**Background**

Small machine builders and workshops press, clamp and push parts with air cylinders. Many now want set positions and forces, without an air line. We will sell them a servo electric linear cylinder from our catalogue, about 400 a year. We are a motion-components firm with general machining, finishing and assembly, and regular suppliers of castings, profiles, sheet work, mouldings, rubber, plating, heat treatment and drive parts.

**Goals**

- Stroke 80 mm, at 200 mm/s or more.
- Push and pull 1,200 N continuously, and 1,500 N for up to 10 s in at most half of each cycle.
- Survive a stall at three times rated motor current.
- Last 3 million double strokes at 1,200 N.
- Carry a 5 kg tool, centred at the rod tip, without an outside guide.
- Let the rod turn no more than 1°.
- Allow regreasing on the machine.

**Constraints**

- Work from buyers' 220 V drives for 400 W servo motors.
- Rod retracted: at most 300 mm long, 100 mm wide and 170 mm high, free leads excluded. Nothing may lie more than 45 mm below the rod axis, where machine beds run.
- Mass at most 5 kg.
- Mount by its front on four M6 screws at 70 x 35 mm, with a 40 mm centring recess 2 mm deep.
- Rod thread M12 x 1.25, male, for ISO 8139 rod eyes and ISO 8140 clevises.
- Accept drop-in cylinder switches for 4 mm C-slots on any free side.
- Dry, dusty indoor workshops, 5 to 40 °C. Loads that can fall are outside this version.
- Works cost at most 450 US dollars with motor, without drive; tooling at most 3,000 dollars.

## Design

**What the loads ask**

1. **Three force levels.** The cylinder must hold 1,200 N continuously and 1,500 N briefly. A 400 W servo gives 1.27 N m rated and 3.81 N m peak. The peak sets the strength of the load path, because a buyer may leave the drive's torque limit open.

**Getting 80 mm of stroke into 300 mm**

2. **The motor lies above the cylinder.** In line, the 233.5 mm from rod tip to the back of the bearing block plus a 130 mm motor already makes 363.5 mm, without a coupling. Folded back, the whole is 270.5 mm long. The motor goes above because only 45 mm is free below the axis; the housing's foot is 38 mm below it.

3. **A toothed belt joins the two shafts.** Gears across 70 mm would need two 70 mm wheels and an oil-tight case. Two 24-tooth HTD 5M pulleys and a 260 mm belt give 1:1 at exactly 70 mm centres. This leaves 15 mm between barrel and motor for switches.

**Turning 1.27 N m into thrust**

4. **A 16 x 5 ball screw.** Thrust is 2π x 1.27 x 0.85 / 0.005 = 1,357 N, and speed is 3,000 / 60 x 5 = 250 mm/s. A 10 mm lead gives only 678 N. A sliding screw at about 35% efficiency gives 560 N. The cost aim chooses a rolled C7 screw over a ground one, since pressing does not need ground accuracy.

5. **The short rating follows from heat.** 1,500 N needs 1.4 N m. For half of the cycle, with 1,200 N (1.12 N m) in the other half, that is √((1.40² + 1.12²) / 2) = 1.27 N m rms, all that the motor is rated for. The thrust test must run this cycle until the motor's temperature settles. A stall gives 4,070 N.

6. **One fixed end, one floating end.** Two 7201 angular contact bearings, back to back, take thrust both ways in the bearing block. The screw's far end turns inside the hollow rod on an acetal sleeve, so it needs no support that would block the piston.

**Keeping the rod straight and unturned**

7. **Bush and piston share side load.** With 5 kg (49 N) at the extended tip, the lever to the bronze bush is 127.5 mm, and the piston's rear band is 68.7 mm behind the bush. The band carries 91 N and the bush 140 N.

8. **Two acetal blocks stop rotation.** They sit in piston pockets and slide in barrel grooves. A separate guide rod would widen the body. At 1.27 N m and a 21 mm lever, their 162 mm² of flank bears about 0.4 MPa. Nominal play of 0.16 mm at that radius lets the rod turn about half a degree.

**A barrel that also carries switches**

9. **Extruded 6063-T6, 50 mm square.** A round tube would need clamped switch rails. The profile has two C-slots in each face, and the piston carries a magnet ring. The 40 mm bore leaves 2.8 mm to the slots.

10. **Its length is a sum.** 80 stroke + 10 spare + 58 piston + 15 end spigots + 3 for the proud buffers = 166 mm.

11. **Four M5 tie rods close the body.** End screws would need eight threads in thin profile walls. At 3.5 N m each rod pulls about 3.5 / (0.2 x 0.005) = 3,500 N, 14 kN together, so a 4,070 N stall does not open the joints. The rods enter the flange from behind and leave its mounting face clear.

**Belt housing without a casting tool**

12. **Milled 6061-T6 plate.** A die-casting tool would use up the tooling allowance for 400 pieces a year; a profile die for the barrel should fit it. The housing is 78 x 150 x 37 mm with a 5 mm front wall.

13. **The motor slides to tension the belt.** Its slots allow 3 mm of travel, which saves a tensioner. M5 screws pass through the motor's plain holes into a tapped S235 plate behind the wall. A 240 N pull puts 120 N in each span. Rated torque makes a difference of 1.27 / 0.0191 = 66 N between the spans and a stall 3.81 / 0.0191 = 200 N, so the slack span keeps at least 120 - 100 = 20 N. Half that pull would do for rated torque, but in a stall the slack span would go loose and a tooth might jump.

**Dust, air and grease**

14. **Barrel and bearings are sealed.** A lip seal closes the rod exit, flat gaskets close the barrel ends, and a shaft seal on each side shuts off the bearing pair. The moving rod changes the enclosed volume, so a sintered vent breathes and side grooves pass air round the piston.

15. **Grease goes straight to the nut.** With the rod at home, an M8 x 1 plug hole lies over a funnel nipple in the piston, in line with the ball nut's grease hole.

**Making**

- Barrel: extruded, sawn, ends and bore turned, guide grooves broached, anodised.
- Flange, bearing block and belt housing: machined 6061-T6, anodised. In flange and housing, the diameters that align rod, screw or motor are cut in one setting; the block's lie on both sides and are held to 0.03 mm in position.
- Piston: turned 6061-T6, with milled pockets.
- Rod: C45 tube, ground and hard chromed. Rod end, lock nut, seal collars and tie rods: turned C45.
- Retainer, nut ring and end washers: turned free-cutting steel.
- Bush: turned bronze. Tip sleeve and buffers: turned acetal and polyurethane. Guide blocks: milled acetal.
- Cover, label and motor plate: laser cut.
- Bought: motor with encoder and leads, ball screw, bearings, pulleys, belt, seals, bands, magnet, vent, grease fittings, keys, dowels and fasteners.

Both leads leave the motor's top. None enters the barrel or crosses a moving joint.

**Assembly and service**

1. Fit seal, bearings, retainer, dowels, buffer and gasket to the block.
2. Fit piston, key, nut ring, nipple, magnet, bands and tip sleeve to the screw. Pass it through the bearings, with a seal collar on each side, and tighten the lock nut.
3. Screw on rod and rod end with threadlocker. Add the guide blocks, then slide on the barrel.
4. Add the complete flange and the belt housing. Run in the tie rods and tighten their nuts crosswise.
5. Fit motor plate and motor, then the belt and the screw pulley. Tension, tighten and close the cover.

For a new belt, the cover comes off, the motor is loosened and, once its end washer is off, the flangeless screw pulley slides out.

**Check against the brief**

- Stroke: met, 80 mm with 5 mm spare at each end.
- Speed: met, 250 mm/s at 3,000 rpm.
- Thrust: to be tested. At 85% efficiency it is 1,357 N continuous and 1,500 N short-time; 1,200 N needs 75%.
- Stall: to be tested. The stud's 10 mm neck sees 52 MPa and the rod's rear neck 40 MPa, or 128 MPa if the clamp from its 40 N m, 40 / (0.2 x 0.022) = 9,090 N, adds to the stall; C45 yields above 300 MPa. The belt needs 200 N, less than its 240 N of total pretension, which bends the screw's 10.5 mm neck, 18 mm from the belt's middle, with 38 MPa, beside up to 105 MPa of tension from the lock nut's 5,000 N clamp and the stall. Motor and belt are ordered for 240 N across the shaft and 120 + 100 = 220 N in a span; their makers must confirm both. In pull, the nut ring holds the ball nut. At 30 N m it clamps with 30 / (0.2 x 0.03) = 5,000 N, above the stall's 4,070 N, where 15 N m would give only 2,500 N. Even if clamp and stall add up to 9,070 N, the ring's 4 mm of full thread in the piston sees about 9,070 / (π x 30 x 4 / 2) = 48 MPa in shear. Four pin holes share the tightening torque, 625 N on each pin.
- Life: the screw, rated 7.6 kN, reaches (7.6 / 1.2)³ x 10⁶ x 5 mm = 1,270 km against 480 km. Bearings, belt, seals and guides are to be tested.
- 5 kg tool: 140 N on about 25 x 12 mm of bush is 0.5 MPa, low for greased bronze, which bears 10 MPa or so; wear is to be tested.
- Rod rotation: met when new, about 0.5° nominal and 0.8° with the 0.28 mm of play that the drawings allow at most, against 1°; wear is to be tested.
- Regreasing: met for the ball nut, with the rod at home and the plug side reachable. Bush, guides and bearings keep their grease from assembly.
- Drive: met for power, 220 V and 400 W. The encoder's serial protocol is to be tested with each make of drive.
- Size: met, 270.5 x 90 x 151 mm, and 38 mm below the axis.
- Mass: estimated at 4.2 kg; to be weighed.
- Mounting: met, with four 7 mm holes at 70 x 35 mm and a boss 1.5 mm high for the 2 mm recess. The 40 mm boss is held to h8, 39.961 to 40 mm; under the general tolerance it could be 0.3 mm too large for the recess.
- Rod thread: M12 x 1.25 is met. The stud is 20.5 mm long where ISO 15552 has 24, which I accept for a shorter cylinder: the brief sets no length, and beyond a 6 mm jam nut and without the 1 mm chamfer, 13.5 mm of thread still enters the rod eye or clevis.
- Switches: the slots are met, in all four faces. Switching on the piston's magnet is to be tested.
- Environment: seals are provided; dust and temperature are to be tested. The belt cover has no gasket; if dust reaches the belt in the test, it needs one.
- Falling loads: excluded, as there is no brake and the screw runs back under load.
- Cost and tooling: not costed. Before release, quotes for parts, machining and the profile die must be added up against 450 and 3,000 dollars. The rolled screw, stock motor and milled housing serve these aims.

design.py (build123d, millimetres) builds the pieces and their assembly, and ends with product, the parts list, where each made piece names the folder of its shop programs. Its other words: bodies: what moves as one, the first standing still; joins: how the copies of a body hold; joints: a tree, each at 0 in the pose drawn; stops: copies that meet at the end of a range; couples: gears, screws, belts and cables; cables: drawn only; order: each copy with the way it comes from, and how far; show: about six seconds of the product at work; stands: false if it is held, hung or bolted down; mounted: what a wall, door or bench holds; carries: the load of its use; yearly: how many are made in a year; spec: the ratings, loads, sizes and flows of such a product; drives: what moves each axis; tools: tool points with their payload; unit: two parts of one bought reducer or screw; tolerances: datums, sizes and fits that matter, by piece. Part 1 of 2:

FILE: design.py
"""Folded servo electric cylinder: 40 mm bore, 80 mm stroke, 400 W motor, 1:1 belt, 16 x 5 ball screw.

The rod extends toward -x, and the belt housing's front face is x = 0.
Each piece is built with its own z along the rod, pointing to the rear, and its own y up.
"""
import math

from build123d import *


# ---------------------------------------------------------------- general
AXIS_Z = 38  # screw axis above the housing's foot
CENTRES = 70  # screw axis to motor axis
STROKE, SPARE = 80, 5  # usable stroke, and spare travel to each buffer
LEAD_IN = 0.5  # chamfer on bores, spigots and shaft ends
EDGE_BREAK = 0.3
EDGE_R = 1  # rounded outside edges
FIT = 0.04  # clearance of a spigot, taken off its diameter
DRILL_POINT = 140
PITCH = {3: 0.5, 4: 0.7, 5: 0.8}  # ISO coarse threads
CLEARANCE = {3: 3.4, 4: 4.5, 5: 5.5}
FINE = 1  # pitch of the threads in rod, piston, lock nut and grease port
RELIEF_W, RELIEF_DEPTH = 2, 0.75  # their reliefs
CSK_D = {3: 6.8, 4: 9}  # countersinks for ISO 10642

# ---------------------------------------------------------------- barrel
BARREL_W, BARREL_L, BARREL_R = 50, 166, 5
BORE = 40  # runs right through: it guides the piston and centres flange and block
SLOT_SPAN, SLOT_MOUTH = 20, 3  # two switch slots in each face
SLOT_D, SLOT_DEPTH = 4.2, 4.3  # 4 mm C-slot, for cylinder switches that drop in from above
FLUTE_SPAN, FLUTE_W, FLUTE_DEPTH = 27.5, 2.5, 1
GUIDE_W, GUIDE_REACH = 8, 22.8  # anti-rotation grooves above and below
AIRWAY_W, AIRWAY_REACH = 9, 21.4  # side grooves that let air past the piston
SPIGOT_D = BORE - FIT
GASKET_D, GASKET_BORE, GASKET_T = 48, 43, 1.5  # a flat seal on each end face, wide enough to shut the grooves
GASKET_GROOVE_D, GASKET_GROOVE_BORE, GASKET_GROOVE_DEPTH = 48.2, 40.4, 1.25  # squeezes it by a sixth and lets it spread inward, with metal on metal outside it
TIE_M, TIE_SPAN, TIE_WAY_D = 5, 40, 6  # tie rods from the flange into the housing, and their ways in the barrel
TIE_PROUD, TIE_THREAD_L, TIE_POINT_D, TIE_POINT_L = 6, 12, 3.5, 3  # a dog point stands on the floor of the flange's hole and sets the other end
TIE_SLOT_W, TIE_SLOT_DEPTH = 0.8, 1.2  # for a screwdriver, behind the nut
DOWEL_D, DOWEL_L, DOWEL_SEAT_D, DOWEL_SLIP_D, DOWEL_HOLE_DEPTH = 2.5, 8, 2.48, 2.6, 5
BARREL_DOWEL, HOUSING_DOWEL = (21.8, 14.8), (-21.8, -14.8)
VENT_M, VENT_AT, PLUG_M = 5, 20, 8  # vent and grease plug on the far side; the plug's hole passes a grease gun's pointed nozzle

# ---------------------------------------------------------------- front flange
FLANGE_W, FLANGE_H, FLANGE_T, FLANGE_R = 90, 51, 13, 8
MOUNT_D, MOUNT_SPAN = 7, (70, 35)  # for four M6 mounting screws
BOSS_D, BOSS_H = 40, 1.5
FLANGE_SPIGOT_L = 9
TIE_THREAD, TIE_DRILL = 9.8, 11  # flat-bottomed; 8.2 of full thread for the 8 that a tie rod has in it
ROD_EXIT_D = 25.6
ROD_SEAL_D, ROD_SEAL_H, ROD_SEAL_ROOM = 33, 5, 5.5  # rod seal 25 x 33 x 5
BUSH_D, BUSH_L, BUSH_PLAY = 35, 15, 0.03  # bonded, since a press would swell the thin spigot round it; the shoulder ahead of it takes the buffer's load
BUSH_GROOVE_D, BUSH_GROOVE_W = 26, 2
BUFFER_D, BUFFER_BORE, BUFFER_T, BUFFER_SEAT, BUFFER_PLAY = 36, 27, 3, 1.5, 0.1
BARB_D, BARB_W = 37, 0.8  # groove at the floor of a buffer's recess, which its barb snaps into

# ---------------------------------------------------------------- bearing block
BLOCK_L = 20
BLOCK_SPIGOT_L, PILOT_D, PILOT_L = 6, 47, 2.5  # spigots into barrel and housing
BEARING_BORE, BEARING_D, BEARING_W = 12, 32, 10  # ISO 15 size 7201
BEARING_SINK = 1.5  # the pair lies this far below the pilot's end
DUST_SEAL_D, DUST_SEAL_W, DUST_SEAL_ROOM = 26, 4, 4.5  # a shaft seal 18 x 26 x 4 on either side of the pair
COLLAR_D, COLLAR_L, COLLAR_PASS_D = 18, 5, 19  # one under each seal
RETAINER_D, RETAINER_T, RETAINER_BORE = 46, 4, 23
RETAINER_FLATS = 42  # leave room for a socket on the tie nuts
RETAINER_GAP = 1  # to the block: it still clamps when both outer rings are 0.25 under their width
RETAINER_M, RETAINER_PCD, RETAINER_SCREW_L, RETAINER_THREAD, RETAINER_DRILL = 4, 39, 12, 9.5, 12
LOCK_NUT_D, LOCK_NUT_L, LOCK_SCREW_AT = 22, 7, 4  # its back is the screw pulley's seat
LOCK_SLOT_W, LOCK_SLOT_DEPTH, LOCK_SLOT_L, LOCK_SCREW_ANGLE = 3.2, 2, 3.5, 45  # for a KM1 lock nut socket
LOCK_SET_M, LOCK_SET_L = 4, 4  # the lock nut's set screw
BRASS_D, BRASS_OUT, BRASS_IN = 1.9, 0.9, 1  # its brass tip

# ---------------------------------------------------------------- belt housing
HOUSING_W, HOUSING_H, HOUSING_D, HOUSING_R = 78, 150, 37, 8
HOUSING_MID = HOUSING_H / 2 - AXIS_Z  # its middle, above the screw axis
HOUSING_WALL = 5
POCKET_W, POCKET_H, POCKET_R = 62, 130, 6.5
COVER_T, COVER_LIP, COVER_PLAY = 3, 2, 0.25  # let into the back
COVER_M, COVER_SCREW_L, COVER_SPAN, COVER_THREAD, COVER_DRILL = 3, 10, (62, 134), 9, 11
TENSION_TRAVEL, MOTOR_SLOT_PLAY = 3, 0.2  # the motor slides to tension the belt
PLATE_W, PLATE_T, PLATE_R, PLATE_BORE = 60, 6, 5, 46  # the tapped plate that slides with the motor, behind the wall
LABEL_W, LABEL_L, LABEL_T, LABEL_R = 40, 24, 0.3, 3

# ---------------------------------------------------------------- rod and piston
ROD_D, ROD_PLAY, ROD_PROUD = 25, 0.08, 5  # the chrome takes half of the play; proud of the boss at home
ROD_BORE, ROD_M, ROD_THREAD_L = 17, 22, 10.5  # a short tube thread, still stronger than the neck behind it
ROD_NOSE = (1.2, 0.7)  # lead-in for the seal: along, across
ROD_FLATS, ROD_FLAT_L, ROD_FLAT_GAP = 22, 7, 0.5  # spanner flats next to the piston, which never reach the seal
END_M, END_SPIGOT_L, END_THREAD_DEPTH = 18, 16, 18
END_COLLAR_D, END_COLLAR_L, END_FLATS, END_FLAT_L = 22, 7.5, 20, 7
STUD_M, STUD_PITCH, STUD_L, STUD_CHAMFER = 12, 1.25, 20.5, 1  # rod thread of ISO 15552 size 40, for ISO 8139 rod eyes and ISO 8140 clevises
STUD_RELIEF_D, STUD_RELIEF_W = 10, 2.5
PISTON_D, PISTON_L, PISTON_PILOT_L, PISTON_NUT_AT = 39.4, 58, 3, 14
BAND_ROOT_D, BAND_W, BAND_PLAY, BAND_SIDE_PLAY, BAND_INSET = 37, 5.6, 0.08, 0.2, 2
MAGNET_ROOT_D, MAGNET_D, MAGNET_W, MAGNET_AT = 33, 39, 3.2, 9
GUIDE_L, GUIDE_R, GUIDE_AT, GUIDE_FLOOR = 34, 2, 32, 16
GUIDE_PLAY, GUIDE_TOP_PLAY = 0.08, 0.2
NIPPLE_SHANK, NIPPLE_COLLAR, NIPPLE_BORE = (4, 3.5), (6, 1.5), 1.5  # flush funnel nipple, DIN 3405: diameter and length of each part
NIPPLE_SEAT, NIPPLE_SPOT_D, NIPPLE_HOLE_D, GREASE_D = 17.8, 7, 3.97, 3  # it stands over the nut's grease hole, and under the plug at home
AIR_HOLE_D, AIR_HOLE_AT = 2.5, 14.5  # vents the inside of the rod into the barrel
RING_M, RING_L, RING_BORE = 30, 5.5, 19
RING_PIN_D, RING_PIN_SPAN, RING_PIN_DEPTH = 2.5, 24, 3  # for a pin spanner

# ---------------------------------------------------------------- ball screw
SCREW_D, SCREW_LEAD, SCREW_L = 16, 5, 146
SCREW_FLATS, SCREW_FLAT_L = 13, 6  # spanner flats at the front, beyond the nut's travel
NUT_D, NUT_L = 28, 38
JOURNAL_L, JOURNAL_THREAD_L = 36, 6.5
DRIVE_D, DRIVE_L = 10, 17
TIP_D, TIP_L, TIP_PLAY = 10, 8.3, 0.08
SLEEVE_L, SLEEVE_PLAY = 8, 0.2  # shorter than the tip, so that the end washer clamps on steel
WASHER_D, WASHER_T, END_SCREW_M, END_SCREW_L, END_SCREW_THREAD = 16, 3, 4, 12, 11
BIG_KEY, SMALL_KEY = (5, 16), (3, 12)  # DIN 6885 A: width and height, length
KEY_END_PLAY = 1  # in the piston's window, so that the ball nut seats on its face and not on its key
KEY_WINDOW = (BIG_KEY[0], BIG_KEY[1] + KEY_END_PLAY)
KEYWAY = {5: (3, 2.3), 3: (1.8, 1.4)}  # DIN 6885: depth in shaft and hub

# ---------------------------------------------------------------- belt stage: HTD 5M
TEETH, BELT_PITCH, BELT_W = 24, 5, 15
BELT_LAND, BELT_BACK = 0.57, 1.17  # inside and outside the pitch line
BELT_TOOTH = [(0.58, 1.94), (1.07, 1.6), (1.44, 0.97), (1.65, 0)]  # half a tooth: along, deep
PITCH_D = TEETH * BELT_PITCH / math.pi
PULLEY_D = 37.05
TOOTH_DEPTH, TOOTH_GAP_R, TOOTH_TIP_R = 2.16, 1.65, 0.45
PULLEY_FACE, RIM_D, RIM_T, HUB_D, HUB_L = 17, 42, 1.5, 27, 8
SET_M, SET_L = 5, 5  # set screws in the hub

# ---------------------------------------------------------------- servo motor, 60 mm frame
MOTOR_W, MOTOR_L, MOTOR_CAP_L, MOTOR_LUG_T, MOTOR_LUG_R = 60, 130, 33.5, 7, 5
MOTOR_FACE_W, MOTOR_RIB_R, MOTOR_CAP_R, MOTOR_ROOT_R, MOTOR_SEAM = 40, 2, 4.5, 2, 0.4  # flat faces between the relieved corners
MOTOR_PCD, MOTOR_HOLE_D = 70, 5.5  # the four plain holes of a standard 60 mm servo
MOTOR_M, MOTOR_SCREW_L = 5, 18  # screws through them, from the relieved corners into the motor plate
MOTOR_PILOT_D, MOTOR_PILOT_L, SHAFT_D, SHAFT_L, SHAFT_SHOULDER = 50, 3, 14, 30, 3.5  # standard 60 mm servo face
MOTOR_KEY_AT = 13
STATOR_D, STATOR_BORE, STATOR_L, STATOR_AT, WINDING_L, STATOR_SLOTS = 54, 30, 54, -77, 6, 12
AIR_GAP, POLES, POLE_T, POLE_GAP = 0.5, 8, 2.5, 1.5
FRONT_BEARING, FRONT_BEARING_AT = (15, 35, 11), -14  # 6202
REAR_BEARING, REAR_BEARING_AT = (10, 30, 9), -95  # 6200
MOTOR_SEAL_D, MOTOR_SEAL_W, MOTOR_SEAL_AT, ROTOR_SHAFT_D = 26, 4, -1.5, 18
CAP_WALL, DISC_D, DISC_AT, BOARD_D, BOARD_AT, BOARD_T, POST_D = 2.5, 34, -106, 46, -111, 1.6, 4
OUTLET_W, OUTLET_WALL, LEAD_D, WIRE_D, LEAD_Z = 24, 2, 5, 1.5, 5.5  # leads leave this far above the motor
POWER_AT, POWER_L, POWER_H, POWER_TAPER = -78.5, 25.5, 13, 1
WAY_D, EARTH_AT, EARTH_M, EARTH_HEAD = 6, -86.2, 3, (5.5, 2.4)  # wire ways under the outlets, and the earth screw
SOCKET, SOCKET_AT, SIGNAL_WIRE_D = (14, 5, 8), 8, 1  # the encoder board's socket
POWER_SCREW, POWER_NOTCH_W, POWER_NOTCH_H, POWER_HEAD = (7.5, -2), 7, 4, (5.5, 3.5)
SIGNAL_L, SIGNAL_H, SIGNAL_CORNER = 19, 12, 6.5
SIGNAL_NOTCH, SIGNAL_NOTCH_H, SIGNAL_HEAD = (6.5, 7.5), 3, (4, 2.5)
POWER_PLUG_X, POWER_BEND_R, POWER_SHEATH_Z, POWER_PLUG_Z, PIN_PITCH = -32, 12, 183, 193.5, 4.2
POWER_PLUG, POWER_PLUG_LIP = [(9.6, 10.5), (7.5, 9)], 1  # steps: width, height
SIGNAL_ANGLE, SIGNAL_STRAIGHT, SIGNAL_REACH, SIGNAL_PLUG_Z = 45, 16, 58, 185.5  # the encoder lead leaves diagonally
SIGNAL_GRIP = [(14, 0), (14, 8), (17, 13), (17, 19.5)]  # depth at height
SIGNAL_GRIP_W, SIGNAL_PLUG = 19, [(15, 11), (12.5, 9.5)]

# ---------------------------------------------------------------- stations along x, with the rod at home
BLOCK_X = -BLOCK_L
BARREL_X = BLOCK_X - BARREL_L
FLANGE_X = BARREL_X - FLANGE_T
TIE_X = BARREL_X - TIE_DRILL
TIE_L = HOUSING_WALL + TIE_PROUD - TIE_X
BUSH_X = FLANGE_X + ROD_SEAL_ROOM
BEARING_X = PILOT_L - BEARING_SINK - 2 * BEARING_W
RETAINER_X = BEARING_X + 2 * BEARING_W
LOCK_NUT_X = RETAINER_X + COLLAR_L
SHOULDER_X = BEARING_X - COLLAR_L
REAR_BUFFER_X = BLOCK_X - BLOCK_SPIGOT_L + BUFFER_SEAT - BUFFER_T
PISTON_X = REAR_BUFFER_X - SPARE - PISTON_L
NUT_MID = PISTON_NUT_AT + NUT_L / 2  # from the piston's front
GREASE_AT = PISTON_X + NUT_MID - BARREL_X  # from the barrel's front
ROD_X = FLANGE_X - BOSS_H - ROD_PROUD
ROD_SHANK_L = PISTON_X + PISTON_PILOT_L - ROD_X
ROD_L = ROD_SHANK_L + ROD_THREAD_L
TIP_X = ROD_X - END_COLLAR_L - STUD_L
SLEEVE_X = SHOULDER_X - SCREW_L - SLEEVE_L
SCREW_END_X = SHOULDER_X - SCREW_L - TIP_L
TEETH_X = LOCK_NUT_X + LOCK_NUT_L
COVER_X = HOUSING_D - COVER_T
WASHER_X = TEETH_X + PULLEY_FACE
MOTOR_Z = AXIS_Z + CENTRES
MOTOR_TOP = MOTOR_Z + MOTOR_W / 2
MOTOR_BODY_L = MOTOR_L - MOTOR_CAP_L
MOTOR_SPAN = MOTOR_PCD / math.sqrt(2)
SIGNAL_AT = SIGNAL_L / 2 - MOTOR_L
BAND_AT = (BAND_INSET, PISTON_L - BAND_INSET - BAND_W)
UP = (Align.CENTER, Align.CENTER, Align.MIN)
DOWN = (Align.CENTER, Align.CENTER, Align.MAX)


def corners(width, height):
    return [(sx * width / 2, sy * height / 2) for sx, sy in ((1, 1), (-1, 1), (-1, -1), (1, -1))]


def polar(radius, degrees):
    return radius * math.cos(math.radians(degrees)), radius * math.sin(math.radians(degrees))


TIE_HOLES = corners(TIE_SPAN, TIE_SPAN)
MOUNT_HOLES = corners(*MOUNT_SPAN)
RETAINER_HOLES = [polar(RETAINER_PCD / 2, angle) for angle in range(0, 360, 90)]
MOTOR_HOLES = corners(MOTOR_SPAN, MOTOR_SPAN)
COVER_HOLES = corners(*COVER_SPAN)


# ---------------------------------------------------------------- shared features
def half_section(*points):
    """The sketch to revolve about z, through (diameter, z) points."""
    with BuildSketch(Plane.XZ) as section:
        with BuildLine():
            Polyline(*[(d / 2, z) for d, z in points], close=True)
        make_face()
    return section.sketch


def ring_section(outside, inside, z0, z1):
    return half_section((inside, z0), (outside, z0), (outside, z1), (inside, z1))


def shaft_line(d, z0, z1, front=0.0, rear=0.0):
    """(diameter, z) points along a shaft, with a chamfer at either end."""
    return [(d - 2 * front, z0)] * bool(front) + [(d, z0 + front), (d, z1 - rear)] + [(d - 2 * rear, z1)] * bool(rear)


def bore_line(d, z0, z1, front=0.0, rear=0.0):
    """The same along a bore."""
    return [(d + 2 * front, z0)] * bool(front) + [(d, z0 + front), (d, z1 - rear)] + [(d + 2 * rear, z1)] * bool(rear)


def core_section(line):
    """The sketch that fills a line of (diameter, z) points down to the axis."""
    return half_section((0, line[0][1]), *line, (0, line[-1][1]))


def point_length(d):
    return d / 2 / math.tan(math.radians(DRILL_POINT / 2))


def blind_hole(d, depth, thread=None, flat=False):
    """A drilled hole from z = 0 downward, with a chamfered mouth; thread = (major diameter, depth) taps it."""
    wide = thread[0] if thread else d
    tapped = [(wide, -thread[1]), (d, -thread[1])] if thread else []
    with BuildPart() as hole:
        revolve(half_section((0, 0), (wide + 2 * EDGE_BREAK, 0), (wide, -EDGE_BREAK), *tapped, (d, -depth), (0, -depth - (0 if flat else point_length(d)))), Axis.Z)
    return hole.part


def tapped_hole(m, thread, depth, flat=False):
    return blind_hole(m - PITCH[m], depth, (m, thread), flat)


def on_face(points, z, front=False):
    """Places for holes in a face at z that looks to the rear, or to the front."""
    return [Location((x, y, z), (180 * front, 0, 0)) for x, y in points]


def radial(angle, radius, z):
    """The plane at that radius whose normal points outward, and whose x runs along the axis."""
    return Plane((*polar(radius, angle), z), x_dir=(0, 0, 1), z_dir=(*polar(1, angle), 0))


def keyseat(key, shaft_d, z, depth=None):
    """The floor of a DIN 6885 keyseat in the top of a shaft."""
    with BuildSketch(radial(90, shaft_d / 2 - (depth or KEYWAY[key[0]][0]), z)) as seat:
        SlotOverall(key[1], key[0])
    return seat.sketch


def spanner_flats(across, z):
    """What two flats take off a shaft, from z on."""
    with BuildSketch(Plane.XY.offset(z)) as flats:
        with PolarLocations(across / 2, 2):
            Rectangle(across, 2 * across, align=(Align.MIN, Align.CENTER))
    return flats.sketch


# ---------------------------------------------------------------- body of the cylinder
def barrel_section(stock=0.0):
    """The extruded profile, with stock a side on the bore and the guide grooves."""
    face = BARREL_W / 2
    with BuildSketch() as side:  # slots and flutes of one face
        with Locations((face - SLOT_DEPTH + SLOT_D / 2, SLOT_SPAN / 2), (face - SLOT_DEPTH + SLOT_D / 2, -SLOT_SPAN / 2)):
            Circle(SLOT_D / 2)
            Rectangle(SLOT_DEPTH, SLOT_MOUTH, align=(Align.MIN, Align.CENTER))
        with Locations((face - FLUTE_DEPTH + FLUTE_W / 2, FLUTE_SPAN / 2), (face - FLUTE_DEPTH + FLUTE_W / 2, -FLUTE_SPAN / 2)):
            Circle(FLUTE_W / 2)
    with BuildSketch(mode=Mode.PRIVATE) as section:
        RectangleRounded(BARREL_W, BARREL_W, BARREL_R)
        with PolarLocations(0, 4):
            add(side.sketch, mode=Mode.SUBTRACT)
        Circle(BORE / 2 - stock, mode=Mode.SUBTRACT)
        Rectangle(GUIDE_W - 2 * stock, 2 * (GUIDE_REACH - stock), mode=Mode.SUBTRACT)
        RectangleRounded(2 * AIRWAY_REACH, AIRWAY_W, LEAD_IN, mode=Mode.SUBTRACT)
        with Locations(*TIE_HOLES):
            Circle(TIE_WAY_D / 2, mode=Mode.SUBTRACT)
    return section.sketch


PORTS = ((VENT_M, PITCH[VENT_M], VENT_AT), (PLUG_M, FINE, GREASE_AT))  # thread, pitch, place


def make_barrel():
    with BuildPart() as barrel:
        extrude(barrel_section(), amount=BARREL_L)
        revolve(core_section(bore_line(BORE, 0, BARREL_L, LEAD_IN, LEAD_IN)), Axis.Z, mode=Mode.SUBTRACT)
        with Locations(*on_face([BARREL_DOWEL], 0, front=True), *on_face([BARREL_DOWEL], BARREL_L)):
            add(blind_hole(DOWEL_SLIP_D, DOWEL_HOLE_DEPTH), mode=Mode.SUBTRACT)
        for m, _, z in PORTS:
            with Locations(radial(0, BARREL_W / 2, z)):
                Cylinder(m / 2, (BARREL_W - BORE) / 2, align=DOWN, mode=Mode.SUBTRACT)
    return barrel.part


FLANGE_END = FLANGE_T + FLANGE_SPIGOT_L
FLANGE_BORE = [*bore_line(ROD_EXIT_D, -BOSS_H, 0, front=EDGE_BREAK), *bore_line(ROD_SEAL_D, 0, ROD_SEAL_ROOM, rear=EDGE_BREAK),
               *bore_line(BUSH_D, ROD_SEAL_ROOM, FLANGE_END - BUFFER_SEAT, rear=EDGE_BREAK), *bore_line(BUFFER_D, FLANGE_END - BUFFER_SEAT, FLANGE_END, rear=EDGE_BREAK)]


def make_front_flange():
    with BuildPart() as flange:
        with BuildSketch():
            RectangleRounded(FLANGE_W, FLANGE_H, FLANGE_R)
        extrude(amount=FLANGE_T)
        fillet(flange.faces().sort_by(Axis.Z)[0].edges(), EDGE_R)
        chamfer(flange.faces().sort_by(Axis.Z)[-1].edges(), LEAD_IN)
        revolve(core_section(shaft_line(BOSS_D, -BOSS_H, 0, front=LEAD_IN)), Axis.Z)
        revolve(core_section(shaft_line(SPIGOT_D, FLANGE_T, FLANGE_END, rear=LEAD_IN)), Axis.Z)
        revolve(ring_section(GASKET_GROOVE_D, GASKET_GROOVE_BORE, FLANGE_T - GASKET_GROOVE_DEPTH, FLANGE_T), Axis.Z, mode=Mode.SUBTRACT)
        revolve(core_section(FLANGE_BORE), Axis.Z, mode=Mode.SUBTRACT)
        floor = FLANGE_END - BUFFER_SEAT
        revolve(ring_section(BARB_D, BUSH_D, floor, floor + BARB_W), Axis.Z, mode=Mode.SUBTRACT)
        with Locations(*on_face(MOUNT_HOLES, 0, front=True)):
            CounterSinkHole(MOUNT_D / 2, MOUNT_D / 2 + EDGE_BREAK, counter_sink_angle=90)
        with Locations(*on_face(TIE_HOLES, FLANGE_T)):
            add(tapped_hole(TIE_M, TIE_THREAD, TIE_DRILL, flat=True), mode=Mode.SUBTRACT)
        with Locations(*on_face([BARREL_DOWEL], FLANGE_T)):
            add(blind_hole(DOWEL_SEAT_D, DOWEL_HOLE_DEPTH), mode=Mode.SUBTRACT)
    return flange.part


BLOCK_END = BLOCK_L + PILOT_L
BEARING_FLOOR = BEARING_X - BLOCK_X
DUST_SEAL_FLOOR = BEARING_FLOOR - DUST_SEAL_ROOM
BUFFER_FLOOR = BUFFER_SEAT - BLOCK_SPIGOT_L
BLOCK_BORE = [*bore_line(BUFFER_D, -BLOCK_SPIGOT_L, BUFFER_FLOOR, front=EDGE_BREAK), *bore_line(COLLAR_PASS_D, BUFFER_FLOOR, DUST_SEAL_FLOOR),
              *bore_line(DUST_SEAL_D, DUST_SEAL_FLOOR, BEARING_FLOOR, rear=LEAD_IN), *bore_line(BEARING_D, BEARING_FLOOR, BLOCK_END, rear=LEAD_IN)]


def make_bearing_block():
    with BuildPart() as block:
        with BuildSketch():
            RectangleRounded(BARREL_W, BARREL_W, BARREL_R)
        extrude(amount=BLOCK_L)
        fillet(block.faces().sort_by(Axis.Z)[-1].edges(), EDGE_R)
        revolve(core_section(shaft_line(SPIGOT_D, -BLOCK_SPIGOT_L, 0, front=LEAD_IN)), Axis.Z)
        revolve(ring_section(GASKET_GROOVE_D, GASKET_GROOVE_BORE, 0, GASKET_GROOVE_DEPTH), Axis.Z, mode=Mode.SUBTRACT)
        revolve(core_section(shaft_line(PILOT_D - FIT, BLOCK_L, BLOCK_END, rear=LEAD_IN)), Axis.Z)
        revolve(core_section(BLOCK_BORE), Axis.Z, mode=Mode.SUBTRACT)
        revolve(ring_section(BARB_D, BUFFER_BORE, BUFFER_FLOOR - BARB_W, BUFFER_FLOOR), Axis.Z, mode=Mode.SUBTRACT)
        with Locations(*on_face(TIE_HOLES, BLOCK_L)):
            CounterSinkHole(CLEARANCE[TIE_M] / 2, CLEARANCE[TIE_M] / 2 + EDGE_BREAK, counter_sink_angle=90)
        with Locations(*on_face(RETAINER_HOLES, BLOCK_END)):
            add(tapped_hole(RETAINER_M, RETAINER_THREAD, RETAINER_DRILL), mode=Mode.SUBTRACT)
        with Locations(*on_face([BARREL_DOWEL], 0, front=True), *on_face([HOUSING_DOWEL], BLOCK_L)):
            add(blind_hole(DOWEL_SEAT_D, DOWEL_HOLE_DEPTH), mode=Mode.SUBTRACT)
    return block.part


REBATE = (HOUSING_W - 2 * COVER_LIP, HOUSING_H - 2 * COVER_LIP, HOUSING_R - COVER_LIP + LEAD_IN)  # width, height, radius
COVER = (REBATE[0] - 2 * COVER_PLAY, REBATE[1] - 2 * COVER_PLAY, REBATE[2] - COVER_PLAY)
MOTOR_SLOT_W = MOTOR_PILOT_D + MOTOR_SLOT_PLAY


def make_belt_housing():
    with BuildPart() as housing:
        with BuildSketch(Plane((0, HOUSING_MID, 0))):
            RectangleRounded(HOUSING_W, HOUSING_H, HOUSING_R)
        extrude(amount=HOUSING_D)
        fillet(housing.edges().filter_by(Plane.XY), EDGE_R)
        with BuildSketch(Plane((0, HOUSING_MID, HOUSING_WALL))):  # room for belt and pulleys
            RectangleRounded(POCKET_W, POCKET_H, POCKET_R)
        extrude(amount=HOUSING_D, mode=Mode.SUBTRACT)
        with BuildSketch(Plane((0, HOUSING_MID, COVER_X))):  # rebate for the cover
            RectangleRounded(*REBATE)
        extrude(amount=COVER_T, mode=Mode.SUBTRACT)
        with BuildSketch(Plane((0, CENTRES, 0))):  # slots for the motor's pilot and screws
            SlotCenterToCenter(TENSION_TRAVEL, MOTOR_SLOT_W, rotation=90)
            with Locations(*MOTOR_HOLES):
                SlotCenterToCenter(TENSION_TRAVEL, CLEARANCE[MOTOR_M], rotation=90)
        extrude(amount=HOUSING_WALL, mode=Mode.SUBTRACT)
        chamfer(housing.faces().sort_by(Axis.Z)[0].inner_wires().sort_by(SortBy.LENGTH)[-1].edges(), LEAD_IN)  # mouth of the pilot's slot
        revolve(core_section(bore_line(PILOT_D, 0, HOUSING_WALL, front=LEAD_IN)), Axis.Z, mode=Mode.SUBTRACT)
        with Locations(*on_face(TIE_HOLES, HOUSING_WALL)):
            Hole(CLEARANCE[TIE_M] / 2, HOUSING_WALL)
        with Locations(*on_face([HOUSING_DOWEL], 0, front=True)):
            CounterSinkHole(DOWEL_SLIP_D / 2, DOWEL_SLIP_D / 2 + EDGE_BREAK, HOUSING_WALL, 90)
        with Locations(*on_face([(x, y + HOUSING_MID) for x, y in COVER_HOLES], COVER_X)):
            add(tapped_hole(COVER_M, COVER_THREAD, COVER_DRILL), mode=Mode.SUBTRACT)
    return housing.part


def make_rear_cover():
    with BuildPart() as cover:
        with BuildSketch():
            RectangleRounded(*COVER)
        extrude(amount=COVER_T)
        with Locations(*on_face(COVER_HOLES, COVER_T)):
            CounterSinkHole(CLEARANCE[COVER_M] / 2, CSK_D[COVER_M] / 2, counter_sink_angle=90)
    return cover.part


def make_motor_plate():
    with BuildPart() as plate:
        with BuildSketch():
            RectangleRounded(PLATE_W, PLATE_W, PLATE_R)
            Circle(PLATE_BORE / 2, mode=Mode.SUBTRACT)
        extrude(amount=PLATE_T)
        with Locations(*on_face(MOTOR_HOLES, 0, front=True)):
            CounterSinkHole(MOTOR_M / 2, MOTOR_M / 2 + EDGE_BREAK, counter_sink_angle=90)
    return plate.part


def make_label():
    with BuildPart() as label:
        with BuildSketch():
            RectangleRounded(LABEL_L, LABEL_W, LABEL_R)
        extrude(amount=LABEL_T)
    return label.part


# ---------------------------------------------------------------- turned pieces: outside and inside lines
def turned(outside, inside):
    return half_section(*outside, *inside[::-1])


TIE_CONE = (TIE_M - TIE_POINT_D) / 2
TIE_OUTSIDE = [*shaft_line(TIE_POINT_D, 0, TIE_POINT_L, front=EDGE_BREAK), *shaft_line(TIE_M, TIE_POINT_L + TIE_CONE, TIE_L, rear=LEAD_IN)]


def make_tie_rod():  # threaded at both ends
    with BuildPart() as rod:
        revolve(core_section(TIE_OUTSIDE), Axis.Z)
        with BuildSketch(Plane.XY.offset(TIE_L)):
            Rectangle(2 * TIE_M, TIE_SLOT_W)
        extrude(amount=-TIE_SLOT_DEPTH, mode=Mode.SUBTRACT)
    return rod.part


ROD_OUTSIDE = [(ROD_D - ROD_PLAY - 2 * ROD_NOSE[1], 0), *shaft_line(ROD_D - ROD_PLAY, ROD_NOSE[0], ROD_SHANK_L, rear=EDGE_BREAK), *shaft_line(ROD_M, ROD_SHANK_L, ROD_L, rear=RELIEF_DEPTH)]
ROD_INSIDE = [*bore_line(END_M, 0, END_THREAD_DEPTH, front=EDGE_BREAK), *bore_line(ROD_BORE, END_THREAD_DEPTH, ROD_L, rear=LEAD_IN)]
ROD_FLAT_AT = ROD_SHANK_L - PISTON_PILOT_L - ROD_FLAT_GAP - ROD_FLAT_L


def make_rod():
    with BuildPart() as rod:
        revolve(turned(ROD_OUTSIDE, ROD_INSIDE), Axis.Z)
        revolve(ring_section(ROD_M, ROD_M - 2 * RELIEF_DEPTH, ROD_SHANK_L, ROD_SHANK_L + RELIEF_W), Axis.Z, mode=Mode.SUBTRACT)
        extrude(spanner_flats(ROD_FLATS, ROD_FLAT_AT), amount=ROD_FLAT_L, mode=Mode.SUBTRACT)
    return rod.part


END_OUTSIDE = [*shaft_line(STUD_M, -END_COLLAR_L - STUD_L, -END_COLLAR_L, front=STUD_CHAMFER), *shaft_line(END_COLLAR_D, -END_COLLAR_L, 0, front=EDGE_BREAK),
               *shaft_line(END_M, 0, END_SPIGOT_L, rear=RELIEF_DEPTH)]


def make_rod_end():
    with BuildPart() as end:
        revolve(core_section(END_OUTSIDE), Axis.Z)
        revolve(ring_section(STUD_M, STUD_RELIEF_D, -END_COLLAR_L - STUD_RELIEF_W, -END_COLLAR_L), Axis.Z, mode=Mode.SUBTRACT)
        revolve(ring_section(END_M, END_M - 2 * RELIEF_DEPTH, 0, RELIEF_W), Axis.Z, mode=Mode.SUBTRACT)
        extrude(spanner_flats(END_FLATS, -END_COLLAR_L), amount=END_FLAT_L, mode=Mode.SUBTRACT)
    return end.part


NUT_END = PISTON_NUT_AT + NUT_L
RING_RELIEF_D = RING_M + EDGE_BREAK
PISTON_OUTSIDE = shaft_line(PISTON_D, 0, PISTON_L, LEAD_IN, LEAD_IN)
PISTON_INSIDE = [*bore_line(ROD_D, 0, PISTON_PILOT_L, front=LEAD_IN), *bore_line(ROD_M, PISTON_PILOT_L, PISTON_NUT_AT),
                 *bore_line(NUT_D, PISTON_NUT_AT, NUT_END - RELIEF_W), *bore_line(RING_RELIEF_D, NUT_END - RELIEF_W, NUT_END), *bore_line(RING_M, NUT_END, PISTON_L, rear=EDGE_BREAK)]


def make_piston():
    with BuildPart() as piston:
        revolve(turned(PISTON_OUTSIDE, PISTON_INSIDE), Axis.Z)
        for z in BAND_AT:
            revolve(ring_section(BORE, BAND_ROOT_D, z, z + BAND_W), Axis.Z, mode=Mode.SUBTRACT)
        revolve(ring_section(BORE, MAGNET_ROOT_D, MAGNET_AT, MAGNET_AT + MAGNET_W), Axis.Z, mode=Mode.SUBTRACT)
        with BuildSketch(radial(90, GUIDE_FLOOR, GUIDE_AT), radial(270, GUIDE_FLOOR, GUIDE_AT)):  # pockets of the guide blocks
            RectangleRounded(GUIDE_L, GUIDE_W, GUIDE_R)
        extrude(amount=GUIDE_W, mode=Mode.SUBTRACT)
        extrude(keyseat(KEY_WINDOW, 2 * GUIDE_FLOOR, NUT_MID, BIG_KEY[0]), amount=BIG_KEY[0], mode=Mode.SUBTRACT)  # window for the nut's key
        with Locations(radial(0, NIPPLE_SEAT, NUT_MID)):  # seat of the grease nipple
            Cylinder(NIPPLE_SPOT_D / 2, PISTON_D / 2 - NIPPLE_SEAT, align=UP, mode=Mode.SUBTRACT)
            add(blind_hole(NIPPLE_HOLE_D, NIPPLE_SEAT / 2), mode=Mode.SUBTRACT)
        with Locations(radial(0, BORE / 2, AIR_HOLE_AT)):
            Cylinder(AIR_HOLE_D / 2, BORE / 2, align=DOWN, mode=Mode.SUBTRACT)
    return piston.part


RING_OUTSIDE = shaft_line(RING_M, 0, RING_L, RELIEF_DEPTH, RELIEF_DEPTH)
RING_INSIDE = bore_line(RING_BORE, 0, RING_L, rear=EDGE_BREAK)
RING_PINS = [polar(RING_PIN_SPAN / 2, angle) for angle in range(0, 360, 90)]


def make_nut_ring():
    with BuildPart() as ring:
        revolve(turned(RING_OUTSIDE, RING_INSIDE), Axis.Z)
        with Locations(*on_face(RING_PINS, RING_L)):
            add(blind_hole(RING_PIN_D, RING_PIN_DEPTH), mode=Mode.SUBTRACT)
    return ring.part


GUIDE_H = GUIDE_REACH - GUIDE_TOP_PLAY - GUIDE_FLOOR


def make_guide_block():
    with BuildPart() as block:
        with BuildSketch():
            RectangleRounded(GUIDE_L - GUIDE_PLAY, GUIDE_W - GUIDE_PLAY, GUIDE_R)
        extrude(amount=GUIDE_H)
        chamfer(block.edges().filter_by(Plane.XY), EDGE_BREAK)
    return block.part


BUSH_OUTSIDE = shaft_line(BUSH_D - BUSH_PLAY, 0, BUSH_L, EDGE_BREAK, EDGE_BREAK)
BUSH_INSIDE = bore_line(ROD_D, 0, BUSH_L, LEAD_IN, LEAD_IN)


def make_rod_bush():
    with BuildPart() as bush:
        revolve(turned(BUSH_OUTSIDE, BUSH_INSIDE), Axis.Z)
        revolve(ring_section(BUSH_GROOVE_D, ROD_D, (BUSH_L - BUSH_GROOVE_W) / 2, (BUSH_L + BUSH_GROOVE_W) / 2), Axis.Z, mode=Mode.SUBTRACT)
    return bush.part


BARB_L = BARB_W - BUFFER_PLAY
BUFFER_OUTSIDE = [*shaft_line(BARB_D - BUFFER_PLAY, 0, BARB_L, front=LEAD_IN), *shaft_line(BUFFER_D - BUFFER_PLAY, BARB_L, BUFFER_T)]
BUFFER_INSIDE = bore_line(BUFFER_BORE, 0, BUFFER_T)


def make_buffer():
    with BuildPart() as buffer:
        revolve(turned(BUFFER_OUTSIDE, BUFFER_INSIDE), Axis.Z)
    return buffer.part


SLEEVE_OUTSIDE = shaft_line(ROD_BORE - SLEEVE_PLAY, 0, SLEEVE_L, LEAD_IN, LEAD_IN)
SLEEVE_INSIDE = bore_line(TIP_D, 0, SLEEVE_L, EDGE_BREAK, EDGE_BREAK)


def make_tip_sleeve():
    with BuildPart() as sleeve:
        revolve(turned(SLEEVE_OUTSIDE, SLEEVE_INSIDE), Axis.Z)
    return sleeve.part


WASHER_OUTSIDE = shaft_line(WASHER_D, 0, WASHER_T, rear=EDGE_BREAK)
WASHER_INSIDE = bore_line(CLEARANCE[END_SCREW_M], 0, WASHER_T, rear=(CSK_D[END_SCREW_M] - CLEARANCE[END_SCREW_M]) / 2)


def make_end_washer():
    with BuildPart() as washer:
        revolve(turned(WASHER_OUTSIDE, WASHER_INSIDE), Axis.Z)
    return washer.part


COLLAR_OUTSIDE = shaft_line(COLLAR_D, 0, COLLAR_L, LEAD_IN, LEAD_IN)
COLLAR_INSIDE = bore_line(BEARING_BORE, 0, COLLAR_L, EDGE_BREAK, EDGE_BREAK)


def make_seal_collar():
    with BuildPart() as collar:
        revolve(turned(COLLAR_OUTSIDE, COLLAR_INSIDE), Axis.Z)
    return collar.part


RETAINER_NOSE = BEARING_SINK + RETAINER_GAP
RETAINER_L = RETAINER_NOSE + RETAINER_T
RETAINER_OUTSIDE = [*shaft_line(BEARING_D - 2 * FIT, 0, RETAINER_NOSE, front=LEAD_IN), *shaft_line(RETAINER_D, RETAINER_NOSE, RETAINER_L, EDGE_BREAK, EDGE_BREAK)]
RETAINER_INSIDE = [*bore_line(DUST_SEAL_D, 0, DUST_SEAL_ROOM, front=LEAD_IN), *bore_line(RETAINER_BORE, DUST_SEAL_ROOM, RETAINER_L, rear=EDGE_BREAK)]


def make_bearing_retainer():  # carries the seal on the belt's side
    with BuildPart() as retainer:
        revolve(turned(RETAINER_OUTSIDE, RETAINER_INSIDE), Axis.Z)
        with Locations(*on_face(RETAINER_HOLES, RETAINER_L)):
            Hole(CLEARANCE[RETAINER_M] / 2)
        with BuildSketch():
            with PolarLocations(RETAINER_FLATS / 2, 4, start_angle=45):
                Rectangle(RETAINER_D, RETAINER_D, align=(Align.MIN, Align.CENTER))
        extrude(amount=RETAINER_L, mode=Mode.SUBTRACT)
    return retainer.part


LOCK_NUT_OUTSIDE = shaft_line(LOCK_NUT_D, 0, LOCK_NUT_L, EDGE_BREAK, EDGE_BREAK)
LOCK_NUT_INSIDE = bore_line(BEARING_BORE, 0, LOCK_NUT_L)
LOCK_SLOT_AT = LOCK_NUT_D / 2 - LOCK_SLOT_DEPTH + LOCK_SLOT_W / 2  # centre of a slot's round floor


def make_lock_nut():
    with BuildPart() as nut:
        revolve(turned(LOCK_NUT_OUTSIDE, LOCK_NUT_INSIDE), Axis.Z)
        with BuildSketch(Plane.XY.offset(LOCK_NUT_L)):
            with PolarLocations(LOCK_SLOT_AT + LOCK_SLOT_W / 2, 4):
                SlotCenterToCenter(LOCK_SLOT_W, LOCK_SLOT_W)
        extrude(amount=-LOCK_SLOT_L, mode=Mode.SUBTRACT)
        with Locations(radial(LOCK_SCREW_ANGLE, 0, LOCK_SCREW_AT)):
            Cylinder(LOCK_SET_M / 2, LOCK_NUT_D, align=UP, mode=Mode.SUBTRACT)
    return nut.part


# ---------------------------------------------------------------- bought: pulleys and belt
def tooth_points():
    """One HTD gap on the +x axis: its centre, the centre of the tip radius above it, and where that radius meets gap and land."""
    gap, tip = Vector(PULLEY_D / 2 - TOOTH_DEPTH + TOOTH_GAP_R, 0), PULLEY_D / 2 - TOOTH_TIP_R
    angle = math.acos((gap.X ** 2 + tip ** 2 - (TOOTH_GAP_R + TOOTH_TIP_R) ** 2) / (2 * gap.X * tip))
    corner = Vector(polar(tip, math.degrees(angle)))
    return gap, corner, gap + (corner - gap).normalized() * TOOTH_GAP_R, corner.normalized() * PULLEY_D / 2


def tooth_section():
    gap, _, flank, land = tooth_points()
    below = lambda p: Vector(p.X, -p.Y)
    with BuildSketch() as groove:
        with BuildLine():
            RadiusArc(land, flank, TOOTH_TIP_R)
            ThreePointArc(flank, gap - Vector(TOOTH_GAP_R, 0), below(flank))
            RadiusArc(below(flank), below(land), TOOTH_TIP_R)
            Polyline(below(land), below(land) * 1.1, land * 1.1, land)
        make_face()
    with BuildSketch(mode=Mode.PRIVATE) as section:
        Circle(PULLEY_D / 2)
        with PolarLocations(0, TEETH):
            add(groove.sketch, mode=Mode.SUBTRACT)
    return section.sketch


def hub_keyway(key, bore):
    with BuildSketch() as keyway:
        Rectangle(key[0], bore / 2 + KEYWAY[key[0]][1], align=(Align.CENTER, Align.MIN))
    return keyway.sketch


MOTOR_PULLEY_L = HUB_L + 2 * RIM_T + PULLEY_FACE
SET_ANGLES = (90, 0)  # one set screw on the key, one on the shaft


def make_motor_pulley():  # with a hub, and two flanges that guide the belt
    with BuildPart() as pulley:
        extrude(tooth_section().moved(Pos(0, 0, HUB_L + RIM_T)), amount=PULLEY_FACE)
        revolve(core_section(shaft_line(HUB_D, 0, HUB_L, front=LEAD_IN) + shaft_line(RIM_D, HUB_L, HUB_L + RIM_T, rear=LEAD_IN)), Axis.Z)
        revolve(core_section(shaft_line(RIM_D, MOTOR_PULLEY_L - RIM_T, MOTOR_PULLEY_L, front=LEAD_IN)), Axis.Z)
        revolve(core_section(bore_line(SHAFT_D, 0, MOTOR_PULLEY_L, EDGE_BREAK, EDGE_BREAK)), Axis.Z, mode=Mode.SUBTRACT)
        extrude(hub_keyway(BIG_KEY, SHAFT_D), amount=MOTOR_PULLEY_L, mode=Mode.SUBTRACT)
        with Locations(*[radial(angle, 0, HUB_L / 2) for angle in SET_ANGLES]):
            Cylinder(SET_M / 2, HUB_D, align=UP, mode=Mode.SUBTRACT)
    return pulley.part


def make_screw_pulley():  # without hub or flanges, so that it slides into the belt
    with BuildPart() as pulley:
        extrude(tooth_section(), amount=PULLEY_FACE)
        revolve(core_section(bore_line(DRIVE_D, 0, PULLEY_FACE, EDGE_BREAK, EDGE_BREAK)), Axis.Z, mode=Mode.SUBTRACT)
        extrude(hub_keyway(SMALL_KEY, DRIVE_D), amount=PULLEY_FACE, mode=Mode.SUBTRACT)
    return pulley.part


BELT_L = 2 * CENTRES + TEETH * BELT_PITCH


def belt_point(s, out):
    """The point s along the pitch line, anticlockwise from the screw pulley's +x side, and out outside it."""
    s, r, half = s % BELT_L, PITCH_D / 2, BELT_L / 2
    if s >= half:
        x, y = belt_point(s - half, out)
        return -x, CENTRES - y
    if s < CENTRES:
        return r + out, s
    x, y = polar(r + out, math.degrees((s - CENTRES) / r))
    return x, y + CENTRES


def make_timing_belt():
    tooth = [(-along, deep) for along, deep in BELT_TOOTH[::-1]] + BELT_TOOTH
    with BuildPart() as belt:
        with BuildSketch():
            with Locations((0, CENTRES / 2)):
                SlotCenterToCenter(CENTRES, PITCH_D + 2 * BELT_BACK, rotation=90)
            Polygon(*[belt_point(s + along, -BELT_LAND - deep) for s in range(0, BELT_L, BELT_PITCH) for along, deep in tooth], align=None, mode=Mode.SUBTRACT)
        extrude(amount=BELT_W)
    return belt.part


# ---------------------------------------------------------------- bought: ball screw, bearings, seals
SCREW_KEY_AT = JOURNAL_L + DRIVE_L / 2


def make_ball_screw():  # rolled 16 x 5, drawn at its major diameter; z = 0 is the bearing shoulder
    end, tip = JOURNAL_L + DRIVE_L, -SCREW_L - TIP_L
    with BuildPart() as screw:
        revolve(core_section([*shaft_line(TIP_D - TIP_PLAY, tip, -SCREW_L, front=LEAD_IN), *shaft_line(SCREW_D, -SCREW_L, 0, LEAD_IN, LEAD_IN),
                              *shaft_line(BEARING_BORE, 0, JOURNAL_L, rear=EDGE_BREAK), *shaft_line(DRIVE_D - FIT / 2, JOURNAL_L, end, rear=EDGE_BREAK)]), Axis.Z)
        relief = JOURNAL_L - JOURNAL_THREAD_L
        revolve(ring_section(BEARING_BORE, BEARING_BORE - 2 * RELIEF_DEPTH, relief - RELIEF_W, relief), Axis.Z, mode=Mode.SUBTRACT)
        extrude(keyseat(SMALL_KEY, DRIVE_D, SCREW_KEY_AT), amount=SMALL_KEY[0], mode=Mode.SUBTRACT)
        extrude(spanner_flats(SCREW_FLATS, -SCREW_L), amount=SCREW_FLAT_L, mode=Mode.SUBTRACT)
        with Locations(*on_face([(0, 0)], end), *on_face([(0, 0)], tip, front=True)):
            add(tapped_hole(END_SCREW_M, END_SCREW_THREAD, END_SCREW_THREAD + 2), mode=Mode.SUBTRACT)
    return screw.part


def make_ball_nut():  # cylindrical, with a keyseat and a grease hole
    with BuildPart() as nut:
        revolve(turned(shaft_line(NUT_D - FIT / 2, 0, NUT_L, LEAD_IN, LEAD_IN), bore_line(SCREW_D + 0.1, 0, NUT_L, 1, 1)), Axis.Z)
        extrude(keyseat(BIG_KEY, 2 * GUIDE_FLOOR, NUT_L / 2, BIG_KEY[0]), amount=BIG_KEY[0], mode=Mode.SUBTRACT)
        with Locations(radial(0, 0, NUT_L / 2)):
            Cylinder(GREASE_D / 2, NUT_D, align=UP, mode=Mode.SUBTRACT)
    return nut.part


def make_bearing_inner(bore, outside, width):
    depth, pitch = (outside - bore) / 2, (outside + bore) / 2
    with BuildPart() as ring:
        revolve(turned(shaft_line(bore + 0.6 * depth, 0, width), bore_line(bore, 0, width, EDGE_BREAK, EDGE_BREAK)), Axis.Z)
        with Locations((0, 0, width / 2)):
            Torus(pitch / 2, 0.3 * depth + 0.02, mode=Mode.SUBTRACT)  # raceway
    return ring.part


def make_bearing_outer(bore, outside, width, angular=False):
    """The outer ring with balls and cage. An angular contact ring has its high shoulder at z = width."""
    depth, pitch = (outside - bore) / 2, (outside + bore) / 2
    low, high = outside - (0.46 if angular else 0.6) * depth, outside - 0.6 * depth
    with BuildPart() as ring:
        revolve(turned(shaft_line(outside, 0, width, EDGE_BREAK, EDGE_BREAK), [(low, 0), (high, width)] if not angular else bore_line(low, 0, width / 2) + bore_line(high, width / 2, width)), Axis.Z)
        revolve(ring_section(pitch + 0.1 * depth, pitch - 0.1 * depth, width / 2 - 0.35 * depth, width / 2 + 0.35 * depth), Axis.Z)
        with Locations((0, 0, width / 2)):
            with PolarLocations(pitch / 2, 9, start_angle=20):
                Sphere(0.3 * depth, rotation=(0, 90, 0))
    return ring.part


def make_lip_seal(shaft, outside, width):
    """A rotary shaft seal, open toward z = 0."""
    h = outside - shaft
    with BuildPart() as seal:
        revolve(half_section((outside, 0), (outside, width), (shaft + 0.3 * h, width), (shaft, 0.25 * width), (shaft + 0.15 * h, 0.05 * width), (shaft + 0.35 * h, 0.05 * width),
                             (shaft + 0.45 * h, 0.7 * width), (shaft + 0.75 * h, 0.7 * width), (shaft + 0.75 * h, 0)), Axis.Z)
    return seal.part


def make_rod_seal():  # U-cup with its heel at z = 0 and a wiping lip
    lip, h, w = ROD_D - 1, ROD_SEAL_H, ROD_SEAL_D - ROD_D
    with BuildPart() as seal:
        revolve(half_section((lip, 0), (ROD_SEAL_D - 0.3, 0), (ROD_SEAL_D - 0.3, 0.4 * h), (ROD_SEAL_D, 0.8 * h), (ROD_SEAL_D - 0.1 * w, h), (ROD_D + 0.7 * w, h),
                             (ROD_D + 0.5 * w, 0.55 * h), (ROD_D + 0.3 * w, h), (ROD_D + 0.1 * w, h), (lip, 0.8 * h), (ROD_D + 0.1 * w, 0.3 * h)), Axis.Z)
    return seal.part


def make_gasket():  # at its free thickness
    with BuildPart() as gasket:
        revolve(ring_section(GASKET_D, GASKET_BORE, 0, GASKET_T), Axis.Z)
    return gasket.part


def make_split_ring(outside, inside, width):
    """Guide bands and the magnet strip: slit, so that they open over the piston."""
    with BuildPart() as ring:
        revolve(ring_section(outside, inside, 0, width), Axis.Z)
        with Locations(radial(45, outside / 2, width / 2)):
            Box(2 * width, 1, outside / 2, mode=Mode.SUBTRACT)
    return ring.part

def make_key(width, length):  # DIN 6885 A
    with BuildPart() as key:
        with BuildSketch():
            SlotOverall(length, width)
        extrude(amount=width)
        chamfer(key.edges().filter_by(Plane.XY), 0.2)
    return key.part


PORT_THREAD_L = BARREL_W / 2 - AIRWAY_REACH - EDGE_BREAK


def make_vent():  # 8 across flats
    with BuildPart() as vent:
        extrude(hexagon(8, 0), amount=3)
        Cylinder(VENT_M / 2, PORT_THREAD_L, align=DOWN)
        Cylinder(3, 4, align=UP)
        Cylinder(1.25, 5, align=DOWN, mode=Mode.SUBTRACT)
    return vent.part


def make_grease_plug():  # with a flat collar and a 4 mm socket
    collar_d, collar_t = 12, 2
    with BuildPart() as plug:
        revolve(core_section(shaft_line(PLUG_M, -PORT_THREAD_L, 0, front=LEAD_IN) + shaft_line(collar_d, 0, collar_t, rear=LEAD_IN)), Axis.Z)
        extrude(hexagon(4, collar_t), amount=-3, mode=Mode.SUBTRACT)
    return plug.part


def make_grease_nipple():  # its check ball and spring are left out
    (shank_d, shank_l), (collar_d, collar_t) = NIPPLE_SHANK, NIPPLE_COLLAR
    with BuildPart() as nipple:
        revolve(turned(shaft_line(shank_d, -shank_l, 0, front=EDGE_BREAK) + shaft_line(collar_d, 0, collar_t, rear=EDGE_BREAK), bore_line(NIPPLE_BORE, -shank_l, collar_t, rear=collar_t)), Axis.Z)
    return nipple.part


# ---------------------------------------------------------------- bought: fasteners
CAP_HEAD = {4: (7, 3), 5: (8.5, 4)}  # ISO 4762: head diameter, key
CSK_HEAD = {3: (6.72, 2), 4: (8.96, 2.5)}  # ISO 10642


def hexagon(flats, z):
    with BuildSketch(Plane.XY.offset(z)) as outline:
        RegularPolygon(flats / 2, 6, major_radius=False)
    return outline.sketch


def make_cap_screw(m, length):  # ISO 4762
    head, key = CAP_HEAD[m]
    with BuildPart() as screw:
        revolve(core_section(shaft_line(m, -length, 0, front=0.1 * m) + shaft_line(head, 0, m, rear=0.08 * m)), Axis.Z)
        extrude(hexagon(key, m), amount=-0.55 * m, mode=Mode.SUBTRACT)
    return screw.part


def make_countersunk_screw(m, length):  # ISO 10642
    head, key = CSK_HEAD[m]
    with BuildPart() as screw:
        revolve(core_section(shaft_line(m, -length, (m - head) / 2, front=0.1 * m) + [(head, 0)]), Axis.Z)
        extrude(hexagon(key, 0), amount=-0.45 * m, mode=Mode.SUBTRACT)
    return screw.part


def make_tie_nut():  # ISO 4032 M5
    flats, height = 8, 4.7
    with BuildPart() as nut:
        extrude(hexagon(flats, 0), amount=height)
        revolve(turned(shaft_line(flats + 2, 0, height, 1, 1), bore_line(TIE_M, 0, height)), Axis.Z, mode=Mode.INTERSECT)
    return nut.part


def make_set_screw():  # ISO 4026
    with BuildPart() as screw:
        revolve(core_section(shaft_line(SET_M, -SET_L, 0, front=0.12 * SET_M)), Axis.Z)
        extrude(hexagon(SET_M / 2, 0), amount=-2, mode=Mode.SUBTRACT)
    return screw.part


def make_lock_screw():  # with a seat for its brass tip
    with BuildPart() as screw:
        revolve(core_section(shaft_line(LOCK_SET_M, BRASS_OUT, LOCK_SET_L, 0.42, 0.42)), Axis.Z)
        Cylinder(BRASS_D / 2, BRASS_OUT + BRASS_IN, align=UP, mode=Mode.SUBTRACT)
        extrude(hexagon(2, LOCK_SET_L), amount=-1.5, mode=Mode.SUBTRACT)
    return screw.part


def make_lock_screw_tip():
    with BuildPart() as tip:
        revolve(core_section(shaft_line(BRASS_D, 0, BRASS_OUT + BRASS_IN, front=0.15)), Axis.Z)
    return tip.part


def make_dowel():  # ISO 2338
    with BuildPart() as dowel:
        revolve(core_section(shaft_line(DOWEL_D, 0, DOWEL_L, 0.1 * DOWEL_D, 0.1 * DOWEL_D)), Axis.Z)
    return dowel.part


# ---------------------------------------------------------------- bought: the servo motor, z = 0 at its mounting face
def motor_section(radius):
    """A round shell with four flat faces; the corners between them are relieved."""
    with BuildSketch() as section:
        RectangleRounded(MOTOR_W, MOTOR_FACE_W, radius)
        RectangleRounded(MOTOR_FACE_W, MOTOR_W, radius)
        Circle(MOTOR_W / 2 - EDGE_BREAK)
        fillet(section.vertices().sort_by_distance((0, 0, 0))[:8], MOTOR_ROOT_R)
    return section.sketch


REAR_SHIELD_AT = REAR_BEARING_AT + REAR_BEARING[2]
END_TURN_AT, END_TURN_D = STATOR_AT - WINDING_L / 2, STATOR_D - 5


def make_motor_frame():
    with BuildPart() as frame:
        extrude(motor_section(MOTOR_RIB_R), amount=-MOTOR_BODY_L)
        chamfer(frame.faces().sort_by(Axis.Z)[0].edges(), MOTOR_SEAM)
        with BuildSketch():
            RectangleRounded(MOTOR_W, MOTOR_W, MOTOR_LUG_R)
        extrude(amount=-MOTOR_LUG_T)
        chamfer(frame.faces().sort_by(Axis.Z)[-1].edges(), MOTOR_SEAM)
        revolve(core_section(shaft_line(MOTOR_PILOT_D, 0, MOTOR_PILOT_L, rear=LEAD_IN)), Axis.Z)
        with Locations(*on_face(MOTOR_HOLES, -MOTOR_LUG_T, front=True)):
            CounterSinkHole(MOTOR_HOLE_D / 2, MOTOR_HOLE_D / 2 + EDGE_BREAK, MOTOR_LUG_T, 90)
        # seats of the rear bearing, stator, front bearing and seal
        front = FRONT_BEARING_AT + FRONT_BEARING[2]
        revolve(core_section([*bore_line(REAR_BEARING[1] - 6, -MOTOR_BODY_L, REAR_BEARING_AT), *bore_line(REAR_BEARING[1], REAR_BEARING_AT, REAR_SHIELD_AT),
                              *bore_line(STATOR_D, REAR_SHIELD_AT, FRONT_BEARING_AT), *bore_line(FRONT_BEARING[1], FRONT_BEARING_AT, front),
                              *bore_line(MOTOR_SEAL_D, front, MOTOR_PILOT_L)]), Axis.Z, mode=Mode.SUBTRACT)
        with Locations(radial(90, 0, END_TURN_AT)):  # way of the winding's leads
            Cylinder(WAY_D / 2, MOTOR_W, align=UP, mode=Mode.SUBTRACT)
        with Locations(radial(90, MOTOR_W / 2, EARTH_AT)):
            Cylinder(EARTH_M / 2, EARTH_M + 1, align=DOWN, mode=Mode.SUBTRACT)
    return frame.part


def make_motor_stator():  # laminations with slots for the windings
    with BuildPart() as stator:
        revolve(ring_section(STATOR_D, STATOR_BORE, 0, STATOR_L), Axis.Z)
        with BuildSketch():
            with PolarLocations((STATOR_BORE + STATOR_D) / 4 - 1, STATOR_SLOTS):
                SlotOverall(8, 5)
            with PolarLocations(STATOR_BORE / 2, STATOR_SLOTS):
                Rectangle(4, 1.5)
        extrude(amount=STATOR_L, mode=Mode.SUBTRACT)
    return stator.part


def make_motor_winding():
    with BuildPart() as winding:
        with BuildSketch():
            with PolarLocations((STATOR_BORE + STATOR_D) / 4 - 1, STATOR_SLOTS):
                SlotOverall(8, 5)
        extrude(amount=STATOR_L)
        for z in (-WINDING_L, STATOR_L):  # end turns
            revolve(turned(shaft_line(END_TURN_D, z, z + WINDING_L), bore_line(STATOR_BORE + 1, z, z + WINDING_L)), Axis.Z)
    return winding.part


ROTOR_D = STATOR_BORE - 2 * AIR_GAP
